Subject: Earth-leakage current transformer for our feeder cubicles

Hello,

We build low-voltage switchgear. Each feeder needs a current transformer that surrounds all its live conductors and tells our earth-fault relay when current leaks to earth. We expect to buy 6,000 a year and aim for a works cost below 60 euros.

The conductors form a bundle up to 95 mm across and are threaded through before their ends are connected. Existing cleats hold the centre of the bundle 87 mm above the cubicle floor. We drill the floor to suit you and use M6 bolts. There is room for 190 mm across the cables, 210 mm in height with terminals, and 120 mm along the cables. One fitter holds the unit in place while bolting it, so please stay below 3 kg.

A leak of 200 mA at 60 Hz must give the relay 1 to 2 mA. The relay is a 10 ohm burden with a power factor anywhere from 0.5 to 1. A healthy load of 800 A must not cause a trip, even with the cables lying off centre. At a leak of 20 A the output must still follow the current. Our fitters also want to prove the protection on site with a known test current, without touching the power cables.

The relay wiring ends in M5 ring lugs. The cubicles are indoors but can be damp, and reach 50 °C. The electrical parts must withstand 2 kV to earthed metal for one minute.

Handling is rough. A cable being drawn through can push the unit along the cable run with 200 N, at the centre of the opening. Cables may later rest in it with 200 N of weight, and a wire may be tugged sideways at its terminal with 150 N.

Please send us a proposal.

Regards,
Switchgear purchasing

---

**What a 200 mA leak demands**

The conductors act together as a primary of one turn. A healthy feeder sums to zero, so only the leak magnetises the core. Turning 200 mA into about 1.5 mA takes some 130 turns. The difficulty is that the same small current must also magnetise the core, and whatever it uses for that never reaches the relay. The worst case is the relay at power factor 0.5, because its current then lies closer in phase to the magnetising current.

The other cases are 800 A off centre, 20 A of leak, 2 kV, a 200 N push at 87 mm above the floor, and a 150 N tug on a terminal.

**A closed ring, not one that opens**

A hinged core could be clipped round cables already connected. Two joints of only 0.05 mm each would cut the effective permeability from 30,000 to about 3,800. The excitation impedance would fall to about 7 ohms, and the output to 0.65 mA at power factor 0.5. The cables can be threaded, so the ring stays closed.

The window is 110 mm at its narrowest, which leaves 7.5 mm all round a 95 mm bundle.

**Spending nickel-iron only where it counts**

Silicon steel is cheaper. At a permeability of about 1,500 in so weak a field, this ring would offer under 3 ohms against a 10 ohm burden. The core is therefore 80% nickel-iron strip, bought wound, annealed and tested.

It measures 131 by 145 mm and is 16 mm high, with 7 × 16 × 0.9 = 101 mm² of metal on a path of 434 mm. With 130 turns and a permeability of 30,000, that gives 0.148 H, or 56 ohms at 60 Hz. The output is 1.51 mA into a resistor and 1.33 mA at power factor 0.5.

At 20 A of leak the secondary needs 1.56 V, which is 0.45 T in the core. Half the section would still serve the relay at 200 mA, but would reach about 0.85 T at 20 A, past the alloy's saturation near 0.75 T.

**Keeping 800 A out of the core**

Cables off centre push stray flux through parts of the ring. A thicker nickel-iron core would bear it better, but the cost aim speaks against more of that alloy. Two pressed cups of 1 mm low-carbon steel DC01, annealed, enclose the coil and lead the stray flux past it. The 130 turns are spread evenly over 352 degrees to cancel what remains.

Cups that touched at both rims would form a shorted turn round the core. Their rims stand 3 mm apart, and the secondary's 0.8 mm leads leave through the outer gap.

**A core that nothing may squeeze**

Nickel-iron loses permeability under stress, and casting resin shrinks. The core lies in a PA6 trough with at least 0.7 mm of play at its sides. Silicone foam pads, squeezed from 2 to 1.4 mm, hold it endwise. A snap lid closes the trough, which carries the pressure of the winding. Polyester tape covers the wire, and rubber tape over the cups takes up the resin's movement.

**Cast resin for damp and 2 kV**

A two-part plastic housing would need two large moulds and still have to be potted against damp. The body is instead a thermoset, silica-filled epoxy, poured under vacuum round the finished coil and cured at 100 °C without pressure. Pressing a moulding compound round the coil would crush it.

The outline is a 170 mm square with 31 mm clipped off each corner. Pockets behind the plates save resin and weight. The resin is 4 mm or more over the coil, save 3.5 mm under the terminal cover's two inserts, and just over 3 mm between the test turn and the window. Moulded lips line the holes in the plates, so cables do not rub on cut steel.

Three spacers on each face of the coil fit on pins in the mould and stay in the casting. They are made of the body's resin.

**Terminals where the ring falls away**

At the top centre there is only about 6 mm of resin over the coil, too little for a threaded post. At 44 mm to either side the ring has curved down, and a 19 mm brass post fits. The output pair stands in front and the test pair behind, 34 mm apart.

The test pair feeds one turn round the coil's section, so a test current acts like an equal leak.

Posts stand 4.5 mm above the plates' top edge, so a lug's barrel can hang down without touching them. A 150 N tug about 5.5 mm above the resin gives 825 N·mm. Over the tapped section's 43 mm³ that is 19 MPa.

Bare posts would be open to a finger, and a heavy earth fault with the relay disconnected can make them dangerous. A PA6 cover of 136 × 58 mm therefore stands over all four. Two M4 screws, sunk in wells, hold it to inserts between the posts, which keep 3.5 mm of resin over the coil. The wires leave through 7 mm slots in its ends. The gap under its rim is below 10 mm, too little for a 12 mm test finger.

**Feet that survive cable pulling**

Resin feet would put brittle material under the bolts. Feet turned inward would not fit, as the body clears the floor by only 2 mm. Two L-shaped steel plates with outward feet are screwed to the body instead. Both come from one set of press tools, which the cost aim favours: 12,000 identical plates a year.

Cables may be drawn before both feet are tight, so I let one plate take the whole push. At the floor this is 200 × 87 = 17.4 N·m. Across the slots, 157 mm of 2.5 mm sheet has a modulus of 163 mm³, so the average stress is 107 MPa. Beside the window, if upper and lower screws share the load, 8.25 N·m acts on 64 mm³, or 130 MPa. DC01 may be counted on for 140 MPa. At 2 mm the slot section alone would reach 167 MPa, so the sheet is 2.5 mm.

Four slots, 6.6 mm wide, take the M6 bolts. They lie 60 mm apart along each foot and 77 mm from foot to foot.

**How the pieces are made**

- The plates are blanked, pierced, formed and zinc plated. Their slots are pierced after forming, clear of the bend.
- The cups are formed from flat rings in one stroke. Their gap absorbs the scatter in rim height, so they need no trimming.
- Trough, lid and terminal cover are injection moulded with nearly even walls. The trough's groove is shallow enough to strip off the mould.
- Posts and inserts are turned from brass bar, with blind threads that keep resin out.
- Pads and labels are die-cut. The test turn is bent from enamelled wire.
- Core, winding wire, tapes, screws and washers are bought.

**Order of assembly**

1. Put pad, core and second pad in the trough and snap on the lid.
2. Wind the secondary, measure its output, and tape it.
3. Close the cups over it with the leads in the gap, and wrap the rubber tape.
4. Thread the test turn, stick the coil to its spacers, and solder four wire ends into the posts.
5. Fix posts and inserts to the mould with screws, then pour and cure the body.
6. Screw on both plates with their feet on a flat table. The 4.8 mm holes round M4 screws let them settle level.
7. Fit the terminal hardware, test, apply the labels, and screw on the terminal cover, whose ends overhang the sticker's corner.

**Check against the brief**

- Bundle of 95 mm: met, window 110 mm.
- Centre 87 mm above the floor: met, within the 0.4 mm play of the plate screws.
- Room: met, at 170 mm wide, 188 mm high over the terminal cover and 100 mm along the cables.
- Mass below 3 kg: met, about 2.5 kg; a dense resin mix may add some 0.2 kg, and 3 mm plates nearly as much again.
- 1 to 2 mA from 200 mA: met by calculation, 1.33 to 1.51 mA; to be measured.
- Output at 20 A: met by calculation, 0.45 T.
- No trip at 800 A off centre: to be tested.
- Site test without touching the cables: met, through the rear pair of terminals, with the terminal cover taken off.
- M6 bolts and M5 lugs: met.
- 2 kV: to be tested. Posts are 5.5 mm from the plates, and 4.5 mm from the beads pressed into them; the slots in the cover's ends keep a lug's barrel from hanging over a plate's edge, where it would come closer.
- Damp and 50 °C: to be tested.
- 200 N push: to be tested. With one foot loose the average stress is 130 MPa against 140 MPa, a thin margin that ignores local peaks. Sheet only 0.1 mm under size would reach 141 MPa, so before release the plates must go to 3 mm, which gives 90 MPa; the model still has 2.5 mm.
- 200 N of cable weight: met by calculation, 25 N on each of eight M4 screws, or 3 MPa of shear; each foot bends under 100 N × 12 mm, or 7 MPa against 140 MPa.
- 150 N tug: met for the metal, with 19 MPa in the post, where even annealed brass C360 bears about 120 MPa, and 11 MPa of shear in the screw; the resin's grip is to be tested.
- Cost below 60 euros: not costed. The smaller core, steel cups and shared plate tools serve it.

Some weak spots stay open. The leads have no sleeves, and the test turn is held only at its ends while the resin flows round it. The leads need sleeves where they pass the cups' rims, and the turn a tie to the coil; neither is in the model yet.

Though the terminals carry only about 15 mV at the rated leak, a heavy earth fault while the relay is disconnected can raise dangerous voltage peaks across the output pair. Before release this pair needs a link that shorts it before the relay is disconnected. That need is missed, and the model lacks the link. A strap under the terminal screws would come off with the relay's lugs, so contacts of its own on both posts have to be worked out, and a place to keep it in service. Until then the relay may be disconnected only while the feeder is dead.

design.py (build123d, millimetres) builds the pieces and their assembly, and ends with product, the parts list, where each made piece names the folder of its shop programs. Its other words: joins: how the copies of a body hold; flexible: thin and springy; order: each copy with the way it comes from, and how far; stands: false if it is held, hung or bolted down; mounted: what a wall, door or bench holds; in_place: wound, tied or threaded where it sits; carries: the load of its use; yearly: how many are made in a year; spec: the ratings, loads, sizes and flows of such a product.

FILE: design.py
from math import cos, radians, sin, sqrt, tan

from build123d import *

# Zero-phase current transformer, 200 mA : 1.5 mA into 10 ohms at 60 Hz, for feeders up to 800 A.
# At the core's least permeability the secondary has 56 ohms of excitation impedance and gives 1.3 mA (class L: 1 to 2 mA).
# The plates are earthed through their bolts; no metal passes the window, so they make no shorted turn.
# Ring-shaped pieces have the window's axis as z, with y up.

# Body
WIDTH, DEPTH, BODY_CLIP, BODY_R = 170, 53, 31, 1
WINDOW_D, WINDOW_Z = 110, 87
LIP_D, LIP_R = 115, 1
DRAFT = 0.5
POCKET_WALL, POCKET_RIB, POCKET_WEB, POCKET_R, POCKET_DRAFT = 4, 13, 3, 2, 2  # the corners are cored out behind the plates
MARK_L, MARK_W, MARK_H, MARK_PITCH = 7, 1, 0.3, 36  # centre marks between the terminals

# Foot plate
SHEET, BEND_R, BASE = 2.5, 1.5, 100
PLATE_CLIP, PLATE_R, PLATE_HOLE_D = 32, 2, 116
SCREW_PITCH, SCREW_HOLE_D = 125, 4.8  # the rear plate has the same four screws
SLOT_L, SLOT_W, SLOT_PITCH, SLOT_ROWS = 10.5, 6.6, 60, 77  # for M6 bolts, ISO 273
BEAD_L, BEAD_R, BEAD_DEPTH, BEAD_PITCH, BEAD_Y = 28, 2, 1, 64, 78.5
BEAD_PLAY = 0.6  # the body is relieved behind the beads
GUSSET_LEG, GUSSET_R, GUSSET_FLANK, GUSSET_PITCH = 4.5, 3, 35, 80

# Terminals, for M5 ring lugs: output k and l in front, test pair kt and lt behind
POST_PITCH, POST_ROWS, POST_D, POST_PROUD = 88, 34, 8, 4.5  # a lug's barrel, turned down, clears the plates
POST_L, POST_THREAD, POST_TAPPED, POST_DRILLED = 19, 5, 10.5, 12
SOLDER_D, SOLDER_DEPTH = 1, 3
INSERT_D, INSERT_L, INSERT_THREAD, INSERT_TAPPED, INSERT_DRILLED = 6, 14, 4, 9, 10.5
GROOVE_W, GROOVE_DEPTH, GROOVE_AT, CHAMFER = 2, 0.5, 2, 0.3  # anchors posts and inserts in the resin
TAP_DRILL, DRILL_POINT = {4: 3.3, 5: 4.2}, 118

# Terminal cover, over all four posts; its two wells take the same screws as the plates
COVER_L, COVER_W, COVER_H, COVER_WALL, COVER_R = 136, 58, 16, 2, 2
COVER_GAP, WELL_D, WIRE_SLOT_W, WIRE_SLOT_H = 1, 9.5, 7, 11  # the rim clears the plates; the wires leave at the ends

# Screws and washers
PAN_D, PAN_H, HEX_AF, HEX_H = 8, 3.1, 8, 3.5
SCREW_L = 10
FLAT_WASHER, SPRING_WASHER, LOCK_WASHER = (5.3, 10, 1), (5.1, 9.2, 1.2), (4.1, 7.6, 0.9)  # bore, outside, thickness as tightened flat

# Labels
FILM, LABEL_W, LABEL_H, LABEL_R, LABEL_Z, STICKER_D, STICKER_UP = 0.2, 34, 62, 1.5, 85, 24, 3

# Core and its case
CORE_D, CORE_W, CORE_H, STRIP_T = 138, 7, 16, 0.1  # mean diameter, width and height of the wound strip
PAD_T, PAD_GAP = 2, 1.4  # damping pads, free and squeezed
CASE_PLAY, CASE_WALL, CASE_FLOOR, CASE_R, CASE_INNER_R = 0.9, 1.6, 2, 1.2, 0.4
LID_T, LID_SKIRT, LID_PLAY, LID_LEAD, LID_CORE_TAPER = 1.6, 2.6, 0.15, 0.5, 10  # the skirt is well in the trough before the pads press
BARBS, BARB_ARC, BARB_DROP, BARB_BACK, CATCH, CATCH_PLAY, BARB_WINDOW = 6, 5, 1, 20, 0.5, 0.1, 1  # the lid snaps into a groove in the outer wall

# Windings, and the layers over them
TURNS, WIRE_D, LEAD_GAP = 130, 0.8, 8  # the secondary leaves LEAD_GAP degrees free at the top
LEAD_Y, LEAD_DROP, TEST_Y = 80, 4, 58.7
WRAP_T, SHIELD_T, SHIELD_PLAY, SHIELD_GAP, CUSHION_T = 0.4, 1, 0.4, 3, 0.8
SPACERS, SPACER_D, SPACER_DRAFT = 3, 8, 2  # on each face
SPACER_HOLE_D, SPACER_HOLE_L, SPACER_HOLE_TAPER = 4.5, 6, 12

TROUGH_W, TROUGH_H = CORE_W + 2 * CASE_PLAY, CORE_H + 2 * PAD_GAP + LID_SKIRT
CASE_W, CASE_H = TROUGH_W + 2 * CASE_WALL, CASE_FLOOR + TROUGH_H + LID_T
RIM_Z, SKIRT_R = CASE_H / 2 - LID_T, (CORE_D + TROUGH_W) / 2 - LID_PLAY
CORE_Z = RIM_Z - LID_SKIRT - PAD_GAP - CORE_H / 2
OVER_WRAP = WIRE_D + WRAP_T  # each layer's outside, from the case
OVER_SHIELD = OVER_WRAP + SHIELD_T
OVER_CUSHION = OVER_SHIELD + CUSHION_T
COIL_H = CASE_H + 2 * OVER_CUSHION
WIRE_R = CASE_R + WIRE_D / 2
FOOT_L = (BASE - DEPTH) / 2
POST_TOP = WIDTH / 2 + POST_PROUD
SLOPE = tan(radians(DRAFT))

# Places in the body
FACES = [Rot(0, turn, 0) for turn in (0, 180)]
INSERT_SEATS = [face * Pos(0, 0, DEPTH / 2) * at for face in FACES for at in GridLocations(SCREW_PITCH, SCREW_PITCH, 2, 2)]
POST_SEATS = [Pos(x * POST_PITCH / 2, POST_TOP, z * POST_ROWS / 2) * Rot(-90, 0, 0) for z in (1, -1) for x in (-1, 1)]
SPACER_SEATS = [face * Pos(0, 0, COIL_H / 2) * at for face in FACES for at in PolarLocations(CORE_D / 2, SPACERS, -90)]


def on_side(angle, distance):
    """The middle of the drafted side that faces that angle, with z outward."""
    return Rot(0, 0, angle) * Pos(distance - SLOPE * DEPTH / 2, 0, 0) * Rot(0, 90 - DRAFT, 0)


BODY_TOP = on_side(90, WIDTH / 2)
INSERT_SEATS += [BODY_TOP * at for at in GridLocations(0, POST_PITCH, 1, 2)]  # the last two hold the terminal cover


def layer(outer, inner=None, play=0):
    """A closed ring round the core case, between two distances from it; solid if it has no inner one. Play widens it radially."""
    with BuildPart() as ring:
        with BuildSketch(Plane.XZ), Locations((CORE_D / 2, 0)):
            RectangleRounded(CASE_W + 2 * (outer + play), CASE_H + 2 * outer, CASE_R + outer)
            if inner:
                RectangleRounded(CASE_W + 2 * (inner + play), CASE_H + 2 * inner, CASE_R + inner, mode=Mode.SUBTRACT)
        revolve(axis=Axis.Z)
    return ring.part


def wire(points):
    """Enamelled wire through these corners."""
    with BuildPart() as bent:
        with BuildLine() as path:
            FilletPolyline(points, radius=WIRE_R)
        with BuildSketch(Plane(points[0], z_dir=Vector(points[1]) - Vector(points[0]))):
            Circle(WIRE_D / 2)
        sweep(path=path.wire())
    return bent.part


def into_post(side, row):
    """A wire's end, from the floor of a post's solder hole downward."""
    x, y, z = side * POST_PITCH / 2, POST_TOP - POST_L, row * POST_ROWS / 2
    return [(x, y + SOLDER_DEPTH, z), (x, y - LEAD_DROP, z)]


def lead_points(side):
    """One end of the secondary: from its post, through the gap in the shield, to the case."""
    r, angle = (CORE_D + CASE_W + WIRE_D) / 2, radians(LEAD_GAP / 2)
    x = side * r * sin(angle)
    return [*into_post(side, 1), (x, LEAD_Y, POST_ROWS / 2), (x, LEAD_Y, 0), (x, r * cos(angle), 0)]


def test_points():
    z = POST_ROWS / 2
    return [*into_post(-1, -1), (0, TEST_Y, -z), (0, TEST_Y, z), (0, LEAD_Y, z), (0, LEAD_Y, -z), *into_post(1, -1)[::-1]]


def leads():
    return [wire(lead_points(side)) for side in (-1, 1)]


def stud(d, length):
    """The outside of a post or insert, from z = 0 downward; the resin grips its knurl and groove."""
    with BuildPart() as blank:
        Cylinder(d / 2, length, align=(Align.CENTER, Align.CENTER, Align.MAX))
        chamfer(blank.edges().filter_by(GeomType.CIRCLE).sort_by(Axis.Z)[0], CHAMFER)
        with BuildSketch(Plane.XY.offset(GROOVE_AT - length)):
            Circle(d / 2)
            Circle(d / 2 - GROOVE_DEPTH, mode=Mode.SUBTRACT)
        extrude(amount=GROOVE_W, mode=Mode.SUBTRACT)
    return blank.part


def blind_hole(d, depth, thread=0, tapped=0):
    """A drilled hole from z = 0 downward, with its point and thread."""
    with BuildPart() as hole:
        with BuildSketch(Plane.XZ):
            Polygon((0, 0), (0, -depth - d / 2 / tan(radians(DRILL_POINT / 2))), (d / 2, -depth), (d / 2, 0), align=None)
            if thread:
                Rectangle(thread / 2, tapped, align=(Align.MIN, Align.MAX))
        revolve(axis=Axis.Z)
    return hole.part


def spacer_blank():
    with BuildPart() as blank:
        with BuildSketch():
            Circle(SPACER_D / 2)
        extrude(amount=(DEPTH - COIL_H) / 2, taper=SPACER_DRAFT)
    return blank.part


def beads(r):
    """The two long beads near the top, at a radius r from their axes; z = 0 is the plate's back."""
    with BuildPart() as pair:
        for side in (-1, 1):
            axis = Axis((side * BEAD_PITCH / 2, BEAD_Y, SHEET + BEAD_R - BEAD_DEPTH), (1, 0, 0))
            with BuildSketch(Plane(axis.position)):
                SlotCenterToCenter(BEAD_L, 2 * r)
                split(bisect_by=Plane.XZ)
            revolve(axis=axis)
    return pair.part


def gussets(r):
    """The two ridges across the bend, with a crest of radius r."""
    flank, height = radians(GUSSET_FLANK), GUSSET_LEG / sqrt(2) - GUSSET_R + r / sin(radians(GUSSET_FLANK))
    corner = Plane((0, SHEET - WINDOW_Z, SHEET), x_dir=(1, 0, 0), z_dir=(0, -1, 1))
    with BuildPart() as pair:
        with BuildSketch(corner) as section:
            with GridLocations(GUSSET_PITCH, 0, 2, 1):
                half = (height + 2 * SHEET) * tan(flank)
                Polygon((-half, -2 * SHEET), (half, -2 * SHEET), (0, height), align=None)
            fillet(section.vertices().group_by(Axis.Y)[-1], r)
        extrude(amount=2 * GUSSET_LEG, both=True)
    return pair.part


def press_side(t, margin=0):
    """All that lies in front of the plate's back (t = SHEET) or face (t = 0), with its bend, beads and gussets."""
    with BuildPart() as side:
        with BuildSketch(Plane.YZ) as section:
            with Locations((SHEET - t - WINDOW_Z, SHEET - t)):
                Rectangle(WINDOW_Z + WIDTH / 2 - SHEET + t + margin, FOOT_L - SHEET + t + margin, align=Align.MIN)
            fillet(section.vertices().sort_by(Axis((0, 0, 0), (1, 1, 0)))[0], BEND_R + t)
        extrude(amount=WIDTH / 2 + margin, both=True)
        add(beads(BEAD_R + t))
        add(gussets(GUSSET_R - t), mode=Mode.SUBTRACT)
    return side.part


def make_foot_plate():
    with BuildPart() as plate:
        add(press_side(SHEET))
        add(press_side(0, SHEET), mode=Mode.SUBTRACT)
        with BuildSketch() as outline:
            with Locations((0, -WINDOW_Z)):
                Rectangle(WIDTH, WINDOW_Z + WIDTH / 2, align=(Align.CENTER, Align.MIN))
            chamfer(outline.vertices().group_by(Axis.Y)[-1], PLATE_CLIP)
            fillet(outline.vertices().filter_by(lambda v: v.Y > 0), PLATE_R)
            Circle(PLATE_HOLE_D / 2, mode=Mode.SUBTRACT)
            with GridLocations(SCREW_PITCH, SCREW_PITCH, 2, 2):
                Circle(SCREW_HOLE_D / 2, mode=Mode.SUBTRACT)
        extrude(amount=FOOT_L, both=True, mode=Mode.INTERSECT)
        fillet(plate.edges().filter_by(Axis.Y).group_by(Axis.Z)[-1], PLATE_R)
        with BuildSketch(Plane.XZ.offset(WINDOW_Z)), Locations((0, (SLOT_ROWS - DEPTH) / 2)), GridLocations(SLOT_PITCH, 0, 2, 1):
            SlotOverall(SLOT_L, SLOT_W, rotation=90)
        extrude(amount=-SHEET, mode=Mode.SUBTRACT)
    return plate.part


def octagon(inset=0):
    with BuildSketch() as outline:
        Rectangle(WIDTH, WIDTH)
        chamfer(outline.vertices(), BODY_CLIP)
        if inset:
            offset(amount=-inset)
    return outline.sketch


def pockets():
    """The corners of one face, less the ribs that carry inserts and posts; z = 0 is that face."""
    with BuildPart() as cores:
        with BuildSketch():
            add(octagon(POCKET_WALL))
            Circle((CORE_D + CASE_W) / 2 + OVER_CUSHION + SHIELD_PLAY + POCKET_WALL, mode=Mode.SUBTRACT)
            with PolarLocations(0, 2, 45, 180):
                Rectangle(2 * WIDTH, POCKET_RIB, mode=Mode.SUBTRACT)
            with GridLocations(POST_PITCH, 0, 2, 1):
                Rectangle(POCKET_RIB, WIDTH, align=(Align.CENTER, Align.MIN), mode=Mode.SUBTRACT)
            offset(amount=-POCKET_R)
            offset(amount=POCKET_R)
        extrude(amount=(POCKET_WEB - DEPTH) / 2, taper=POCKET_DRAFT)
    return cores.part


def casting():
    """The body's outside."""
    with BuildPart() as body:
        with BuildSketch(Plane.XY.offset(-DEPTH / 2)):
            add(octagon())
        extrude(amount=DEPTH, taper=DRAFT)
        fillet(body.edges().group_by(Axis.Z)[1], BODY_R)
        with BuildSketch(Plane.XZ):  # lips that keep the cable off the plates
            Rectangle(LIP_D / 2, DEPTH + 2 * SHEET, align=(Align.MIN, Align.CENTER))
        revolve(axis=Axis.Z)
        with BuildSketch(Plane.XZ):
            mouth, z = WINDOW_D / 2 + SLOPE * (DEPTH / 2 + SHEET), DEPTH / 2 + SHEET
            Polygon((0, -z), (mouth, -z), (WINDOW_D / 2, 0), (mouth, z), (0, z), align=None)
        revolve(axis=Axis.Z, mode=Mode.SUBTRACT)
        levels = body.edges().group_by(Axis.Z)
        fillet(levels[0] + levels[-1], LIP_R)
        with BuildSketch(Plane(on_side(90, WIDTH / 2))), GridLocations(MARK_PITCH, 0, 2, 1):
            Rectangle(MARK_L, MARK_W)
        extrude(amount=MARK_H)
        with Locations([face * Pos(0, 0, DEPTH / 2) for face in FACES]):
            add(pockets(), mode=Mode.SUBTRACT)
            add(beads(BEAD_R + SHEET + BEAD_PLAY), mode=Mode.SUBTRACT)
    return body.part


def cast_in():
    """All that stands in the mould: the cushioned coil, its wires, posts, inserts and spacers."""
    with BuildPart() as inside:
        add([layer(OVER_CUSHION, play=SHIELD_PLAY), *leads(), make_test_winding()])
        for seats, piece in ((POST_SEATS, stud(POST_D, POST_L)), (INSERT_SEATS, stud(INSERT_D, INSERT_L)), (SPACER_SEATS, spacer_blank())):
            with Locations(seats):
                add(piece)
    return inside.part


def make_body():
    with BuildPart() as body:
        add(casting())
        add(cast_in(), mode=Mode.SUBTRACT)
    return body.part


def flat_ring(t):
    with BuildPart() as ring:
        with BuildSketch():
            Circle((CORE_D + CORE_W) / 2)
            Circle((CORE_D - CORE_W) / 2, mode=Mode.SUBTRACT)
        extrude(amount=t)
    return ring.part


def make_core_ring():
    return flat_ring(CORE_H)


def make_damping_pad():
    return flat_ring(PAD_T)


def barb_section():
    """A barb on the lid's skirt: a lead-in and a steep back; z = 0 is the trough's rim."""
    rise = LID_PLAY + CATCH
    with BuildSketch(Plane.XZ) as section:
        Polygon((SKIRT_R, rise * tan(radians(BARB_BACK)) - BARB_DROP), (SKIRT_R, LID_LEAD - LID_SKIRT), (SKIRT_R + rise, -BARB_DROP), align=None)
    return section.sketch


def at_barbs(section):
    """Short arcs of that section, spaced evenly round the lid."""
    with BuildPart() as pattern:
        for place in PolarLocations(0, BARBS, 180 / BARBS).locations:
            revolve(place * section, axis=Axis.Z, revolution_arc=BARB_ARC)
    return pattern.part


def barb_windows():
    """The openings over the barbs, through which the mould forms their backs."""
    with BuildSketch(Plane.XZ) as section, Locations((SKIRT_R, -BARB_DROP)):
        Rectangle(BARB_WINDOW, BARB_DROP + LID_T, align=Align.MIN)
    return at_barbs(section.sketch - barb_section())


def make_core_case():
    with BuildPart() as case:
        with BuildSketch(Plane.XZ) as section:
            with Locations((CORE_D / 2, 0)):
                Trapezoid(CASE_W, TROUGH_H + CASE_FLOOR, 90 - DRAFT, rotation=180, align=(Align.CENTER, Align.MIN))
                fillet(section.vertices().group_by(Axis.Y)[0], CASE_R)
                Trapezoid(TROUGH_W, TROUGH_H, 90 - DRAFT, rotation=180, align=(Align.CENTER, Align.MIN), mode=Mode.SUBTRACT)
            fillet(section.vertices().filter_by_position(Axis.Y, -TROUGH_H - CASE_INNER_R, -TROUGH_H + CASE_INNER_R), CASE_INNER_R)
        revolve(axis=Axis.Z)
        with BuildSketch(Plane.XZ):  # the groove for the lid's barbs
            add(barb_section())
            offset(amount=CATCH_PLAY)
        revolve(axis=Axis.Z, mode=Mode.SUBTRACT)
    return case.part


def make_case_lid():
    skirt_w = TROUGH_W - 2 * LID_PLAY
    with BuildPart() as lid:
        with BuildSketch(Plane.XZ) as section:
            with Locations((CORE_D / 2, 0)):
                Rectangle(CASE_W, LID_T, align=(Align.CENTER, Align.MIN))
                fillet(section.vertices().group_by(Axis.Y)[-1], CASE_R)
                Rectangle(skirt_w, LID_SKIRT, align=(Align.CENTER, Align.MAX))
                chamfer(section.vertices().group_by(Axis.Y)[0], LID_LEAD)
            with Locations((CORE_D / 2, LID_T)):  # cored out to an even wall
                Trapezoid(skirt_w - 2 * LID_T, LID_T + LID_SKIRT - CASE_FLOOR, 90 - LID_CORE_TAPER, rotation=180, align=(Align.CENTER, Align.MIN), mode=Mode.SUBTRACT)
            fillet(section.vertices().filter_by(lambda v: abs(v.Y - CASE_FLOOR + LID_SKIRT) < 0.01), CASE_INNER_R)
        revolve(axis=Axis.Z)
        add(at_barbs(barb_section()))
        add(barb_windows(), mode=Mode.SUBTRACT)
    return lid.part


def make_secondary_winding():
    w, h, pitch = (CASE_W + WIRE_D) / 2, (CASE_H + WIRE_D) / 2, (360 - LEAD_GAP) / TURNS

    def at(out, turns, z):
        return Vector(0, CORE_D / 2 + out, z).rotate(Axis.Z, LEAD_GAP / 2 + turns * pitch)

    first = wire([*lead_points(-1), at(w, 0, -h), at(-w, 0.5, -h), at(-w, 0.5, 0)])
    turn = wire([at(-w, 0.5, 0), at(-w, 0.5, h), at(w, 1, h), at(w, 1, -h), at(-w, 1.5, -h), at(-w, 1.5, 0)])
    last = wire([*lead_points(1), at(w, TURNS, h), at(-w, TURNS - 0.5, h), at(-w, TURNS - 0.5, 0)])
    with BuildPart() as winding:
        add([first, *[Rot(0, 0, n * pitch) * turn for n in range(TURNS - 1)], last])
    return winding.part


def make_test_winding():
    return wire(test_points())


def taped(outer, inner, play=0):
    """Tape wound round the ring, with the secondary's leads brought out between its laps."""
    with BuildPart() as tape:
        add(layer(outer, inner, play))
        add(leads(), mode=Mode.SUBTRACT)
    return tape.part


def make_insulating_wrap():
    return taped(OVER_WRAP, WIRE_D)


def make_cushion():
    return taped(OVER_CUSHION, OVER_SHIELD, SHIELD_PLAY)


def make_shield_cup():
    with BuildPart() as cup:
        add(layer(OVER_SHIELD, OVER_WRAP, SHIELD_PLAY))
        split(bisect_by=Plane.XY.offset(SHIELD_GAP / 2))  # the rims stay apart: no shorted turn
    return cup.part


def make_spacer():
    with BuildPart() as spacer:
        add(spacer_blank())
        with BuildSketch(spacer.faces().sort_by(Axis.Z)[-1]):  # takes a pin of the mould, which centres the coil
            Circle(SPACER_HOLE_D / 2)
        extrude(amount=-SPACER_HOLE_L, taper=SPACER_HOLE_TAPER, mode=Mode.SUBTRACT)
    return spacer.part


def make_terminal_post():
    with BuildPart() as post:
        add(stud(POST_D, POST_L))
        add(blind_hole(TAP_DRILL[POST_THREAD], POST_DRILLED, POST_THREAD, POST_TAPPED), mode=Mode.SUBTRACT)
        with Locations(Pos(0, 0, -POST_L) * Rot(180, 0, 0)):
            add(blind_hole(SOLDER_D, SOLDER_DEPTH), mode=Mode.SUBTRACT)
    return post.part


def make_mounting_insert():
    with BuildPart() as insert:
        add(stud(INSERT_D, INSERT_L))
        add(blind_hole(TAP_DRILL[INSERT_THREAD], INSERT_DRILLED, INSERT_THREAD, INSERT_TAPPED), mode=Mode.SUBTRACT)
    return insert.part

def make_terminal_cover():
    """z = 0 is the body's top; y runs from end to end."""
    with BuildPart() as cover:
        with BuildSketch(Plane.XY.offset(COVER_GAP)):
            Rectangle(COVER_W, COVER_L)
        extrude(amount=COVER_H - COVER_GAP, taper=DRAFT)
        levels = cover.edges().group_by(Axis.Z)
        fillet(levels[1] + levels[2], COVER_R)
        with BuildSketch(Plane.XY.offset(COVER_GAP)):
            Rectangle(COVER_W - 2 * COVER_WALL, COVER_L - 2 * COVER_WALL)
        extrude(amount=COVER_H - COVER_WALL - COVER_GAP, taper=DRAFT, mode=Mode.SUBTRACT)
        for r, depth, mode in ((WELL_D / 2 + COVER_WALL, COVER_H, Mode.ADD), (WELL_D / 2, COVER_H - SHEET, Mode.SUBTRACT)):
            with BuildSketch(Plane.XY.offset(COVER_H)), GridLocations(0, POST_PITCH, 1, 2):
                Circle(r)
            extrude(amount=-depth, taper=DRAFT, mode=mode)
        with BuildSketch(), GridLocations(0, POST_PITCH, 1, 2):
            Circle(SCREW_HOLE_D / 2)
        extrude(amount=SHEET, mode=Mode.SUBTRACT)
        with BuildSketch(Plane.XZ), GridLocations(POST_ROWS, 0, 2, 1):  # slots for the wires, through both ends
            Rectangle(WIRE_SLOT_W, 2 * WIRE_SLOT_H)
        extrude(amount=COVER_L, both=True, mode=Mode.SUBTRACT)
    return cover.part


def make_rating_label():
    with BuildPart() as label:
        with BuildSketch():
            RectangleRounded(LABEL_W, LABEL_H, LABEL_R)
        extrude(amount=FILM)
    return label.part


def make_sticker():
    with BuildPart() as sticker:
        with BuildSketch():
            Circle(STICKER_D / 2)
        extrude(amount=FILM)
    return sticker.part


def make_screw(thread, head_d, head_h, hexagon=False):
    """A screw with a crowned head and a cross recess."""
    with BuildPart() as screw:
        with BuildSketch(Plane.XZ):
            with BuildLine():
                Polyline((0, head_h), (0, -SCREW_L), (thread / 2, -SCREW_L), (thread / 2, 0), (head_d / 2, 0), (head_d / 2, 0.6 * head_h))
                TangentArc((0, head_h), (head_d / 2, 0.6 * head_h), tangent=(1, 0))
            make_face()
        revolve(axis=Axis.Z)
        if hexagon:
            with BuildSketch():
                RegularPolygon(HEX_AF / 2, 6, major_radius=False)
            extrude(amount=SCREW_L, both=True, mode=Mode.INTERSECT)
        for plane in (Plane.XZ, Plane.YZ):
            with BuildSketch(plane), Locations((0, head_h)):
                Trapezoid(1.1 * thread, 0.7 * head_h, 55, rotation=180, align=(Align.CENTER, Align.MIN))
            extrude(amount=0.5, both=True, mode=Mode.SUBTRACT)
    return screw.part


def make_washer(bore, outside, t, split_w=0):
    with BuildPart() as washer:
        with BuildSketch():
            Circle(outside / 2)
            Circle(bore / 2, mode=Mode.SUBTRACT)
            if split_w:
                Rectangle(outside, split_w, align=(Align.MIN, Align.CENTER), mode=Mode.SUBTRACT)
        extrude(amount=t)
    return washer.part

if __name__ == "__main__":
    centre = Pos(0, 0, WINDOW_Z) * Rot(90, 0, 0)
    plate, pad, cup, spacer = make_foot_plate(), make_damping_pad(), make_shield_cup(), make_spacer()
    post, insert = make_terminal_post(), make_mounting_insert()
    plate_screw, terminal_screw = make_screw(INSERT_THREAD, PAN_D, PAN_H), make_screw(POST_THREAD, HEX_AF / cos(radians(30)), HEX_H, hexagon=True)
    flat_washer, spring_washer, lock_washer = make_washer(*FLAT_WASHER), make_washer(*SPRING_WASHER, 0.5), make_washer(*LOCK_WASHER, 0.5)
    assembly = Compound(children=[
        centre * make_body(),  # Body-1
        *[centre * face * Pos(0, 0, DEPTH / 2) * plate for face in FACES],  # Foot plate
        centre * Pos(0, 0, RIM_Z) * make_core_case(),  # Core case-1
        centre * Pos(0, 0, RIM_Z) * make_case_lid(),  # Case lid-1
        centre * Pos(0, 0, CORE_Z - CORE_H / 2) * make_core_ring(),  # Core ring-1
        *[centre * Pos(0, 0, CORE_Z) * face * Pos(0, 0, CORE_H / 2) * pad for face in FACES],  # Damping pad
        centre * make_secondary_winding(),  # Secondary winding-1
        centre * make_insulating_wrap(),  # Insulating wrap-1
        *[centre * face * cup for face in FACES],  # Shield cup
        centre * make_cushion(),  # Cushion-1
        centre * make_test_winding(),  # Test winding-1
        *[centre * seat * spacer for seat in SPACER_SEATS],  # Spacer
        *[centre * seat * post for seat in POST_SEATS],  # Terminal post
        *[centre * seat * insert for seat in INSERT_SEATS],  # Mounting insert
        *[centre * seat * Pos(0, 0, SHEET) * lock_washer for seat in INSERT_SEATS],  # Lock washer
        *[centre * seat * Pos(0, 0, SHEET + LOCK_WASHER[2]) * plate_screw for seat in INSERT_SEATS],  # Plate screw
        *[centre * seat * flat_washer for seat in POST_SEATS],  # Flat washer
        *[centre * seat * Pos(0, 0, FLAT_WASHER[2]) * spring_washer for seat in POST_SEATS],  # Spring washer
        *[centre * seat * Pos(0, 0, FLAT_WASHER[2] + SPRING_WASHER[2]) * terminal_screw for seat in POST_SEATS],  # Terminal screw
        centre * BODY_TOP * make_terminal_cover(),  # Terminal cover-1
        centre * on_side(0, WIDTH / 2) * Pos(0, LABEL_Z - WINDOW_Z, 0) * make_rating_label(),  # Rating label-1
        centre * on_side(45, (WIDTH - BODY_CLIP) / sqrt(2)) * Pos(0, STICKER_UP, 0) * make_sticker(),  # Sticker-1
    ])


def copies(name, count):
    return [f"{name}-{n + 1}" for n in range(count)]


def thread(d, male, length):
    return [{"male": male, "d": d, "pitch": round(d - TAP_DRILL[d], 1), "from": [0, 0, 0], "to": [0, 0, -length]}]


FRONT, BACK, ABOVE = [0, -1, 0], [0, 1, 0], [0, 0, 1]
posts, inserts, spacers = copies("Terminal post", 4), copies("Mounting insert", 10), copies("Spacer", 2 * SPACERS)
lock_washers, plate_screws = copies("Lock washer", 10), copies("Plate screw", 10)

product = {
    "name": "Zero-phase current transformer, 110 mm window",
    "yearly": 6000,
    "pieces": {
        "Body": {"folder": "body", "material": "bakelite", "finish": "#861614 plastic"},  # silica-filled epoxy, poured under vacuum and cured at 100 C without pressure
        "Foot plate": {"folder": "foot_plate", "material": "steel DC01", "finish": "zinc steel"},
        "Core case": {"folder": "core_case", "material": "PA6", "finish": "black plastic"},
        "Case lid": {"folder": "case_lid", "material": "PA6", "finish": "black plastic"},
        "Damping pad": {"folder": "damping_pad", "material": "foam", "finish": "grey foam"},  # silicone foam, which bears the cure
        "Test winding": {"folder": "test_winding", "material": "copper", "finish": "copper", "flexible": True},  # enamelled, with tinned ends
        "Shield cup": {"folder": "shield_cup", "material": "steel DC01", "finish": "steel"},  # soft magnetic iron, annealed after drawing
        "Spacer": {"folder": "spacer", "material": "bakelite", "finish": "#861614 plastic"},  # the body's epoxy
        "Terminal post": {"folder": "terminal_post", "material": "brass C360", "finish": "nickel", "threads": thread(POST_THREAD, False, POST_TAPPED)},
        "Mounting insert": {"folder": "mounting_insert", "material": "brass C360", "finish": "brass", "threads": thread(INSERT_THREAD, False, INSERT_TAPPED)},
        "Terminal cover": {"folder": "terminal_cover", "material": "PA6", "finish": "black plastic"},
        "Rating label": {"folder": "rating_label", "material": "PET", "finish": "white plastic"},
        "Sticker": {"folder": "sticker", "material": "PET", "finish": "white plastic"},
        # The core is sold wound, annealed and tested; its layers are drawn as one solid
        "Core ring": {"bought": f"strip-wound toroidal core {CORE_D + CORE_W} x {CORE_D - CORE_W} x {CORE_H}, 80% nickel-iron (IEC 60404-8-6 class E1), {STRIP_T} mm strip "
                                "insulated with magnesia, annealed in hydrogen, permeability 30,000 or more at 0.4 A/m", "material": "nickel-iron", "finish": "steel", "grams": 380},
        # Wire and tapes are bought by the reel and wound on in the works; each tape is drawn as one closed layer
        "Secondary winding": {"bought": f"enamelled copper wire {WIRE_D} mm, IEC 60317, 9.8 m for {TURNS} turns", "material": "copper", "finish": "copper", "flexible": True},
        "Insulating wrap": {"bought": "polyester insulating tape 19 mm, class B", "material": "PET", "finish": "yellow plastic"},
        "Cushion": {"bought": "self-amalgamating rubber tape 19 mm, 130 C", "material": "rubber EPDM", "finish": "black rubber"},
        "Plate screw": {"bought": f"ISO7045 M{INSERT_THREAD}x{SCREW_L}", "finish": "zinc steel"},
        "Lock washer": {"bought": "spring lock washer DIN 127 B4", "material": "spring steel", "finish": "zinc steel"},
        "Terminal screw": {"bought": "cross-recessed hexagon head screw M5x10, nickel-plated brass", "material": "brass C260", "finish": "nickel", "threads": thread(POST_THREAD, True, SCREW_L)},
        "Spring washer": {"bought": "spring lock washer DIN 127 B5", "material": "phosphor bronze", "finish": "nickel"},
        "Flat washer": {"bought": "ISO7089 M5", "finish": "nickel"},
    },
    "joins": [
        ["Case lid-1", "Core case-1", "snap"],
        ["Secondary winding-1", "Core case-1", "linked"],
        ["Insulating wrap-1", "Secondary winding-1", "linked"],
        *[["Cushion-1", cup, "linked"] for cup in copies("Shield cup", 2)],
        *[[spacer, "Cushion-1", "glue"] for spacer in spacers],
        *[["Secondary winding-1", post, "solder"] for post in posts[:2]],
        *[["Test winding-1", post, "solder"] for post in posts[2:]],
        *[["Body-1", copy, "overmould"] for copy in ["Cushion-1", "Secondary winding-1", "Test winding-1", *posts, *inserts, *spacers]],
        ["Rating label-1", "Body-1", "glue"],
        ["Sticker-1", "Body-1", "glue"],
    ],
    "order": [
        {"put": ["Core case-1"]},
        *[{"put": [copy], "from": FRONT, "travel": 30} for copy in ["Damping pad-2", "Core ring-1", "Damping pad-1", "Case lid-1"]],
        {"put": ["Secondary winding-1"], "in_place": "wound"},
        {"put": ["Insulating wrap-1"], "in_place": "wound"},
        {"put": ["Shield cup-1"], "from": FRONT, "travel": 30},
        {"put": ["Shield cup-2"], "from": BACK, "travel": 30},
        {"put": ["Cushion-1"], "in_place": "wound"},
        {"put": ["Test winding-1"], "in_place": "threaded"},
        {"put": spacers[:SPACERS], "from": FRONT, "travel": 15},
        {"put": spacers[SPACERS:], "from": BACK, "travel": 15},
        {"put": posts, "from": ABOVE, "travel": 15},
        {"put": inserts[:4], "from": FRONT, "travel": 15},  # screws hold posts and inserts to the mould until the resin has set
        {"put": inserts[4:8], "from": BACK, "travel": 15},
        {"put": inserts[8:], "from": ABOVE, "travel": 15},
        {"put": ["Body-1"], "in_place": "poured"},
        *[{"put": put, "from": FRONT, "travel": 20} for put in (["Foot plate-1"], lock_washers[:4], plate_screws[:4])],
        *[{"put": put, "from": BACK, "travel": 20} for put in (["Foot plate-2"], lock_washers[4:8], plate_screws[4:8])],
        *[{"put": copies(name, 4), "from": ABOVE, "travel": 15} for name in ("Flat washer", "Spring washer", "Terminal screw")],
        {"put": ["Rating label-1"], "from": [1, 0, 0], "travel": 10},
        {"put": ["Sticker-1"], "from": [1, 0, 1], "travel": 10},
        *[{"put": put, "from": [0, -SLOPE, 1], "travel": 25} for put in (["Terminal cover-1"], lock_washers[8:], plate_screws[8:])],  # square to the drafted top
    ],
    "carries": [{"on": ["Body-1"], "newtons": 200}],  # cables that lie in the window
    "stands": False,  # it is bolted to the cubicle's floor in use, though it also stands on its feet
    "mounted": copies("Foot plate", 2),
    "spec": {
        "size": [WIDTH, BASE, None],
        "grams": 2500,
        "mates": [[post, f"M{POST_THREAD}"] for post in posts],
        "loads": [{"on": "Body-1", "newtons": 200, "way": BACK, "at": [0, 0, WINDOW_Z]},  # a cable drawn through the window
                  {"on": "Terminal screw-1", "newtons": 150, "way": [1, 0, 0]}],  # a tug on a wire
    },
}
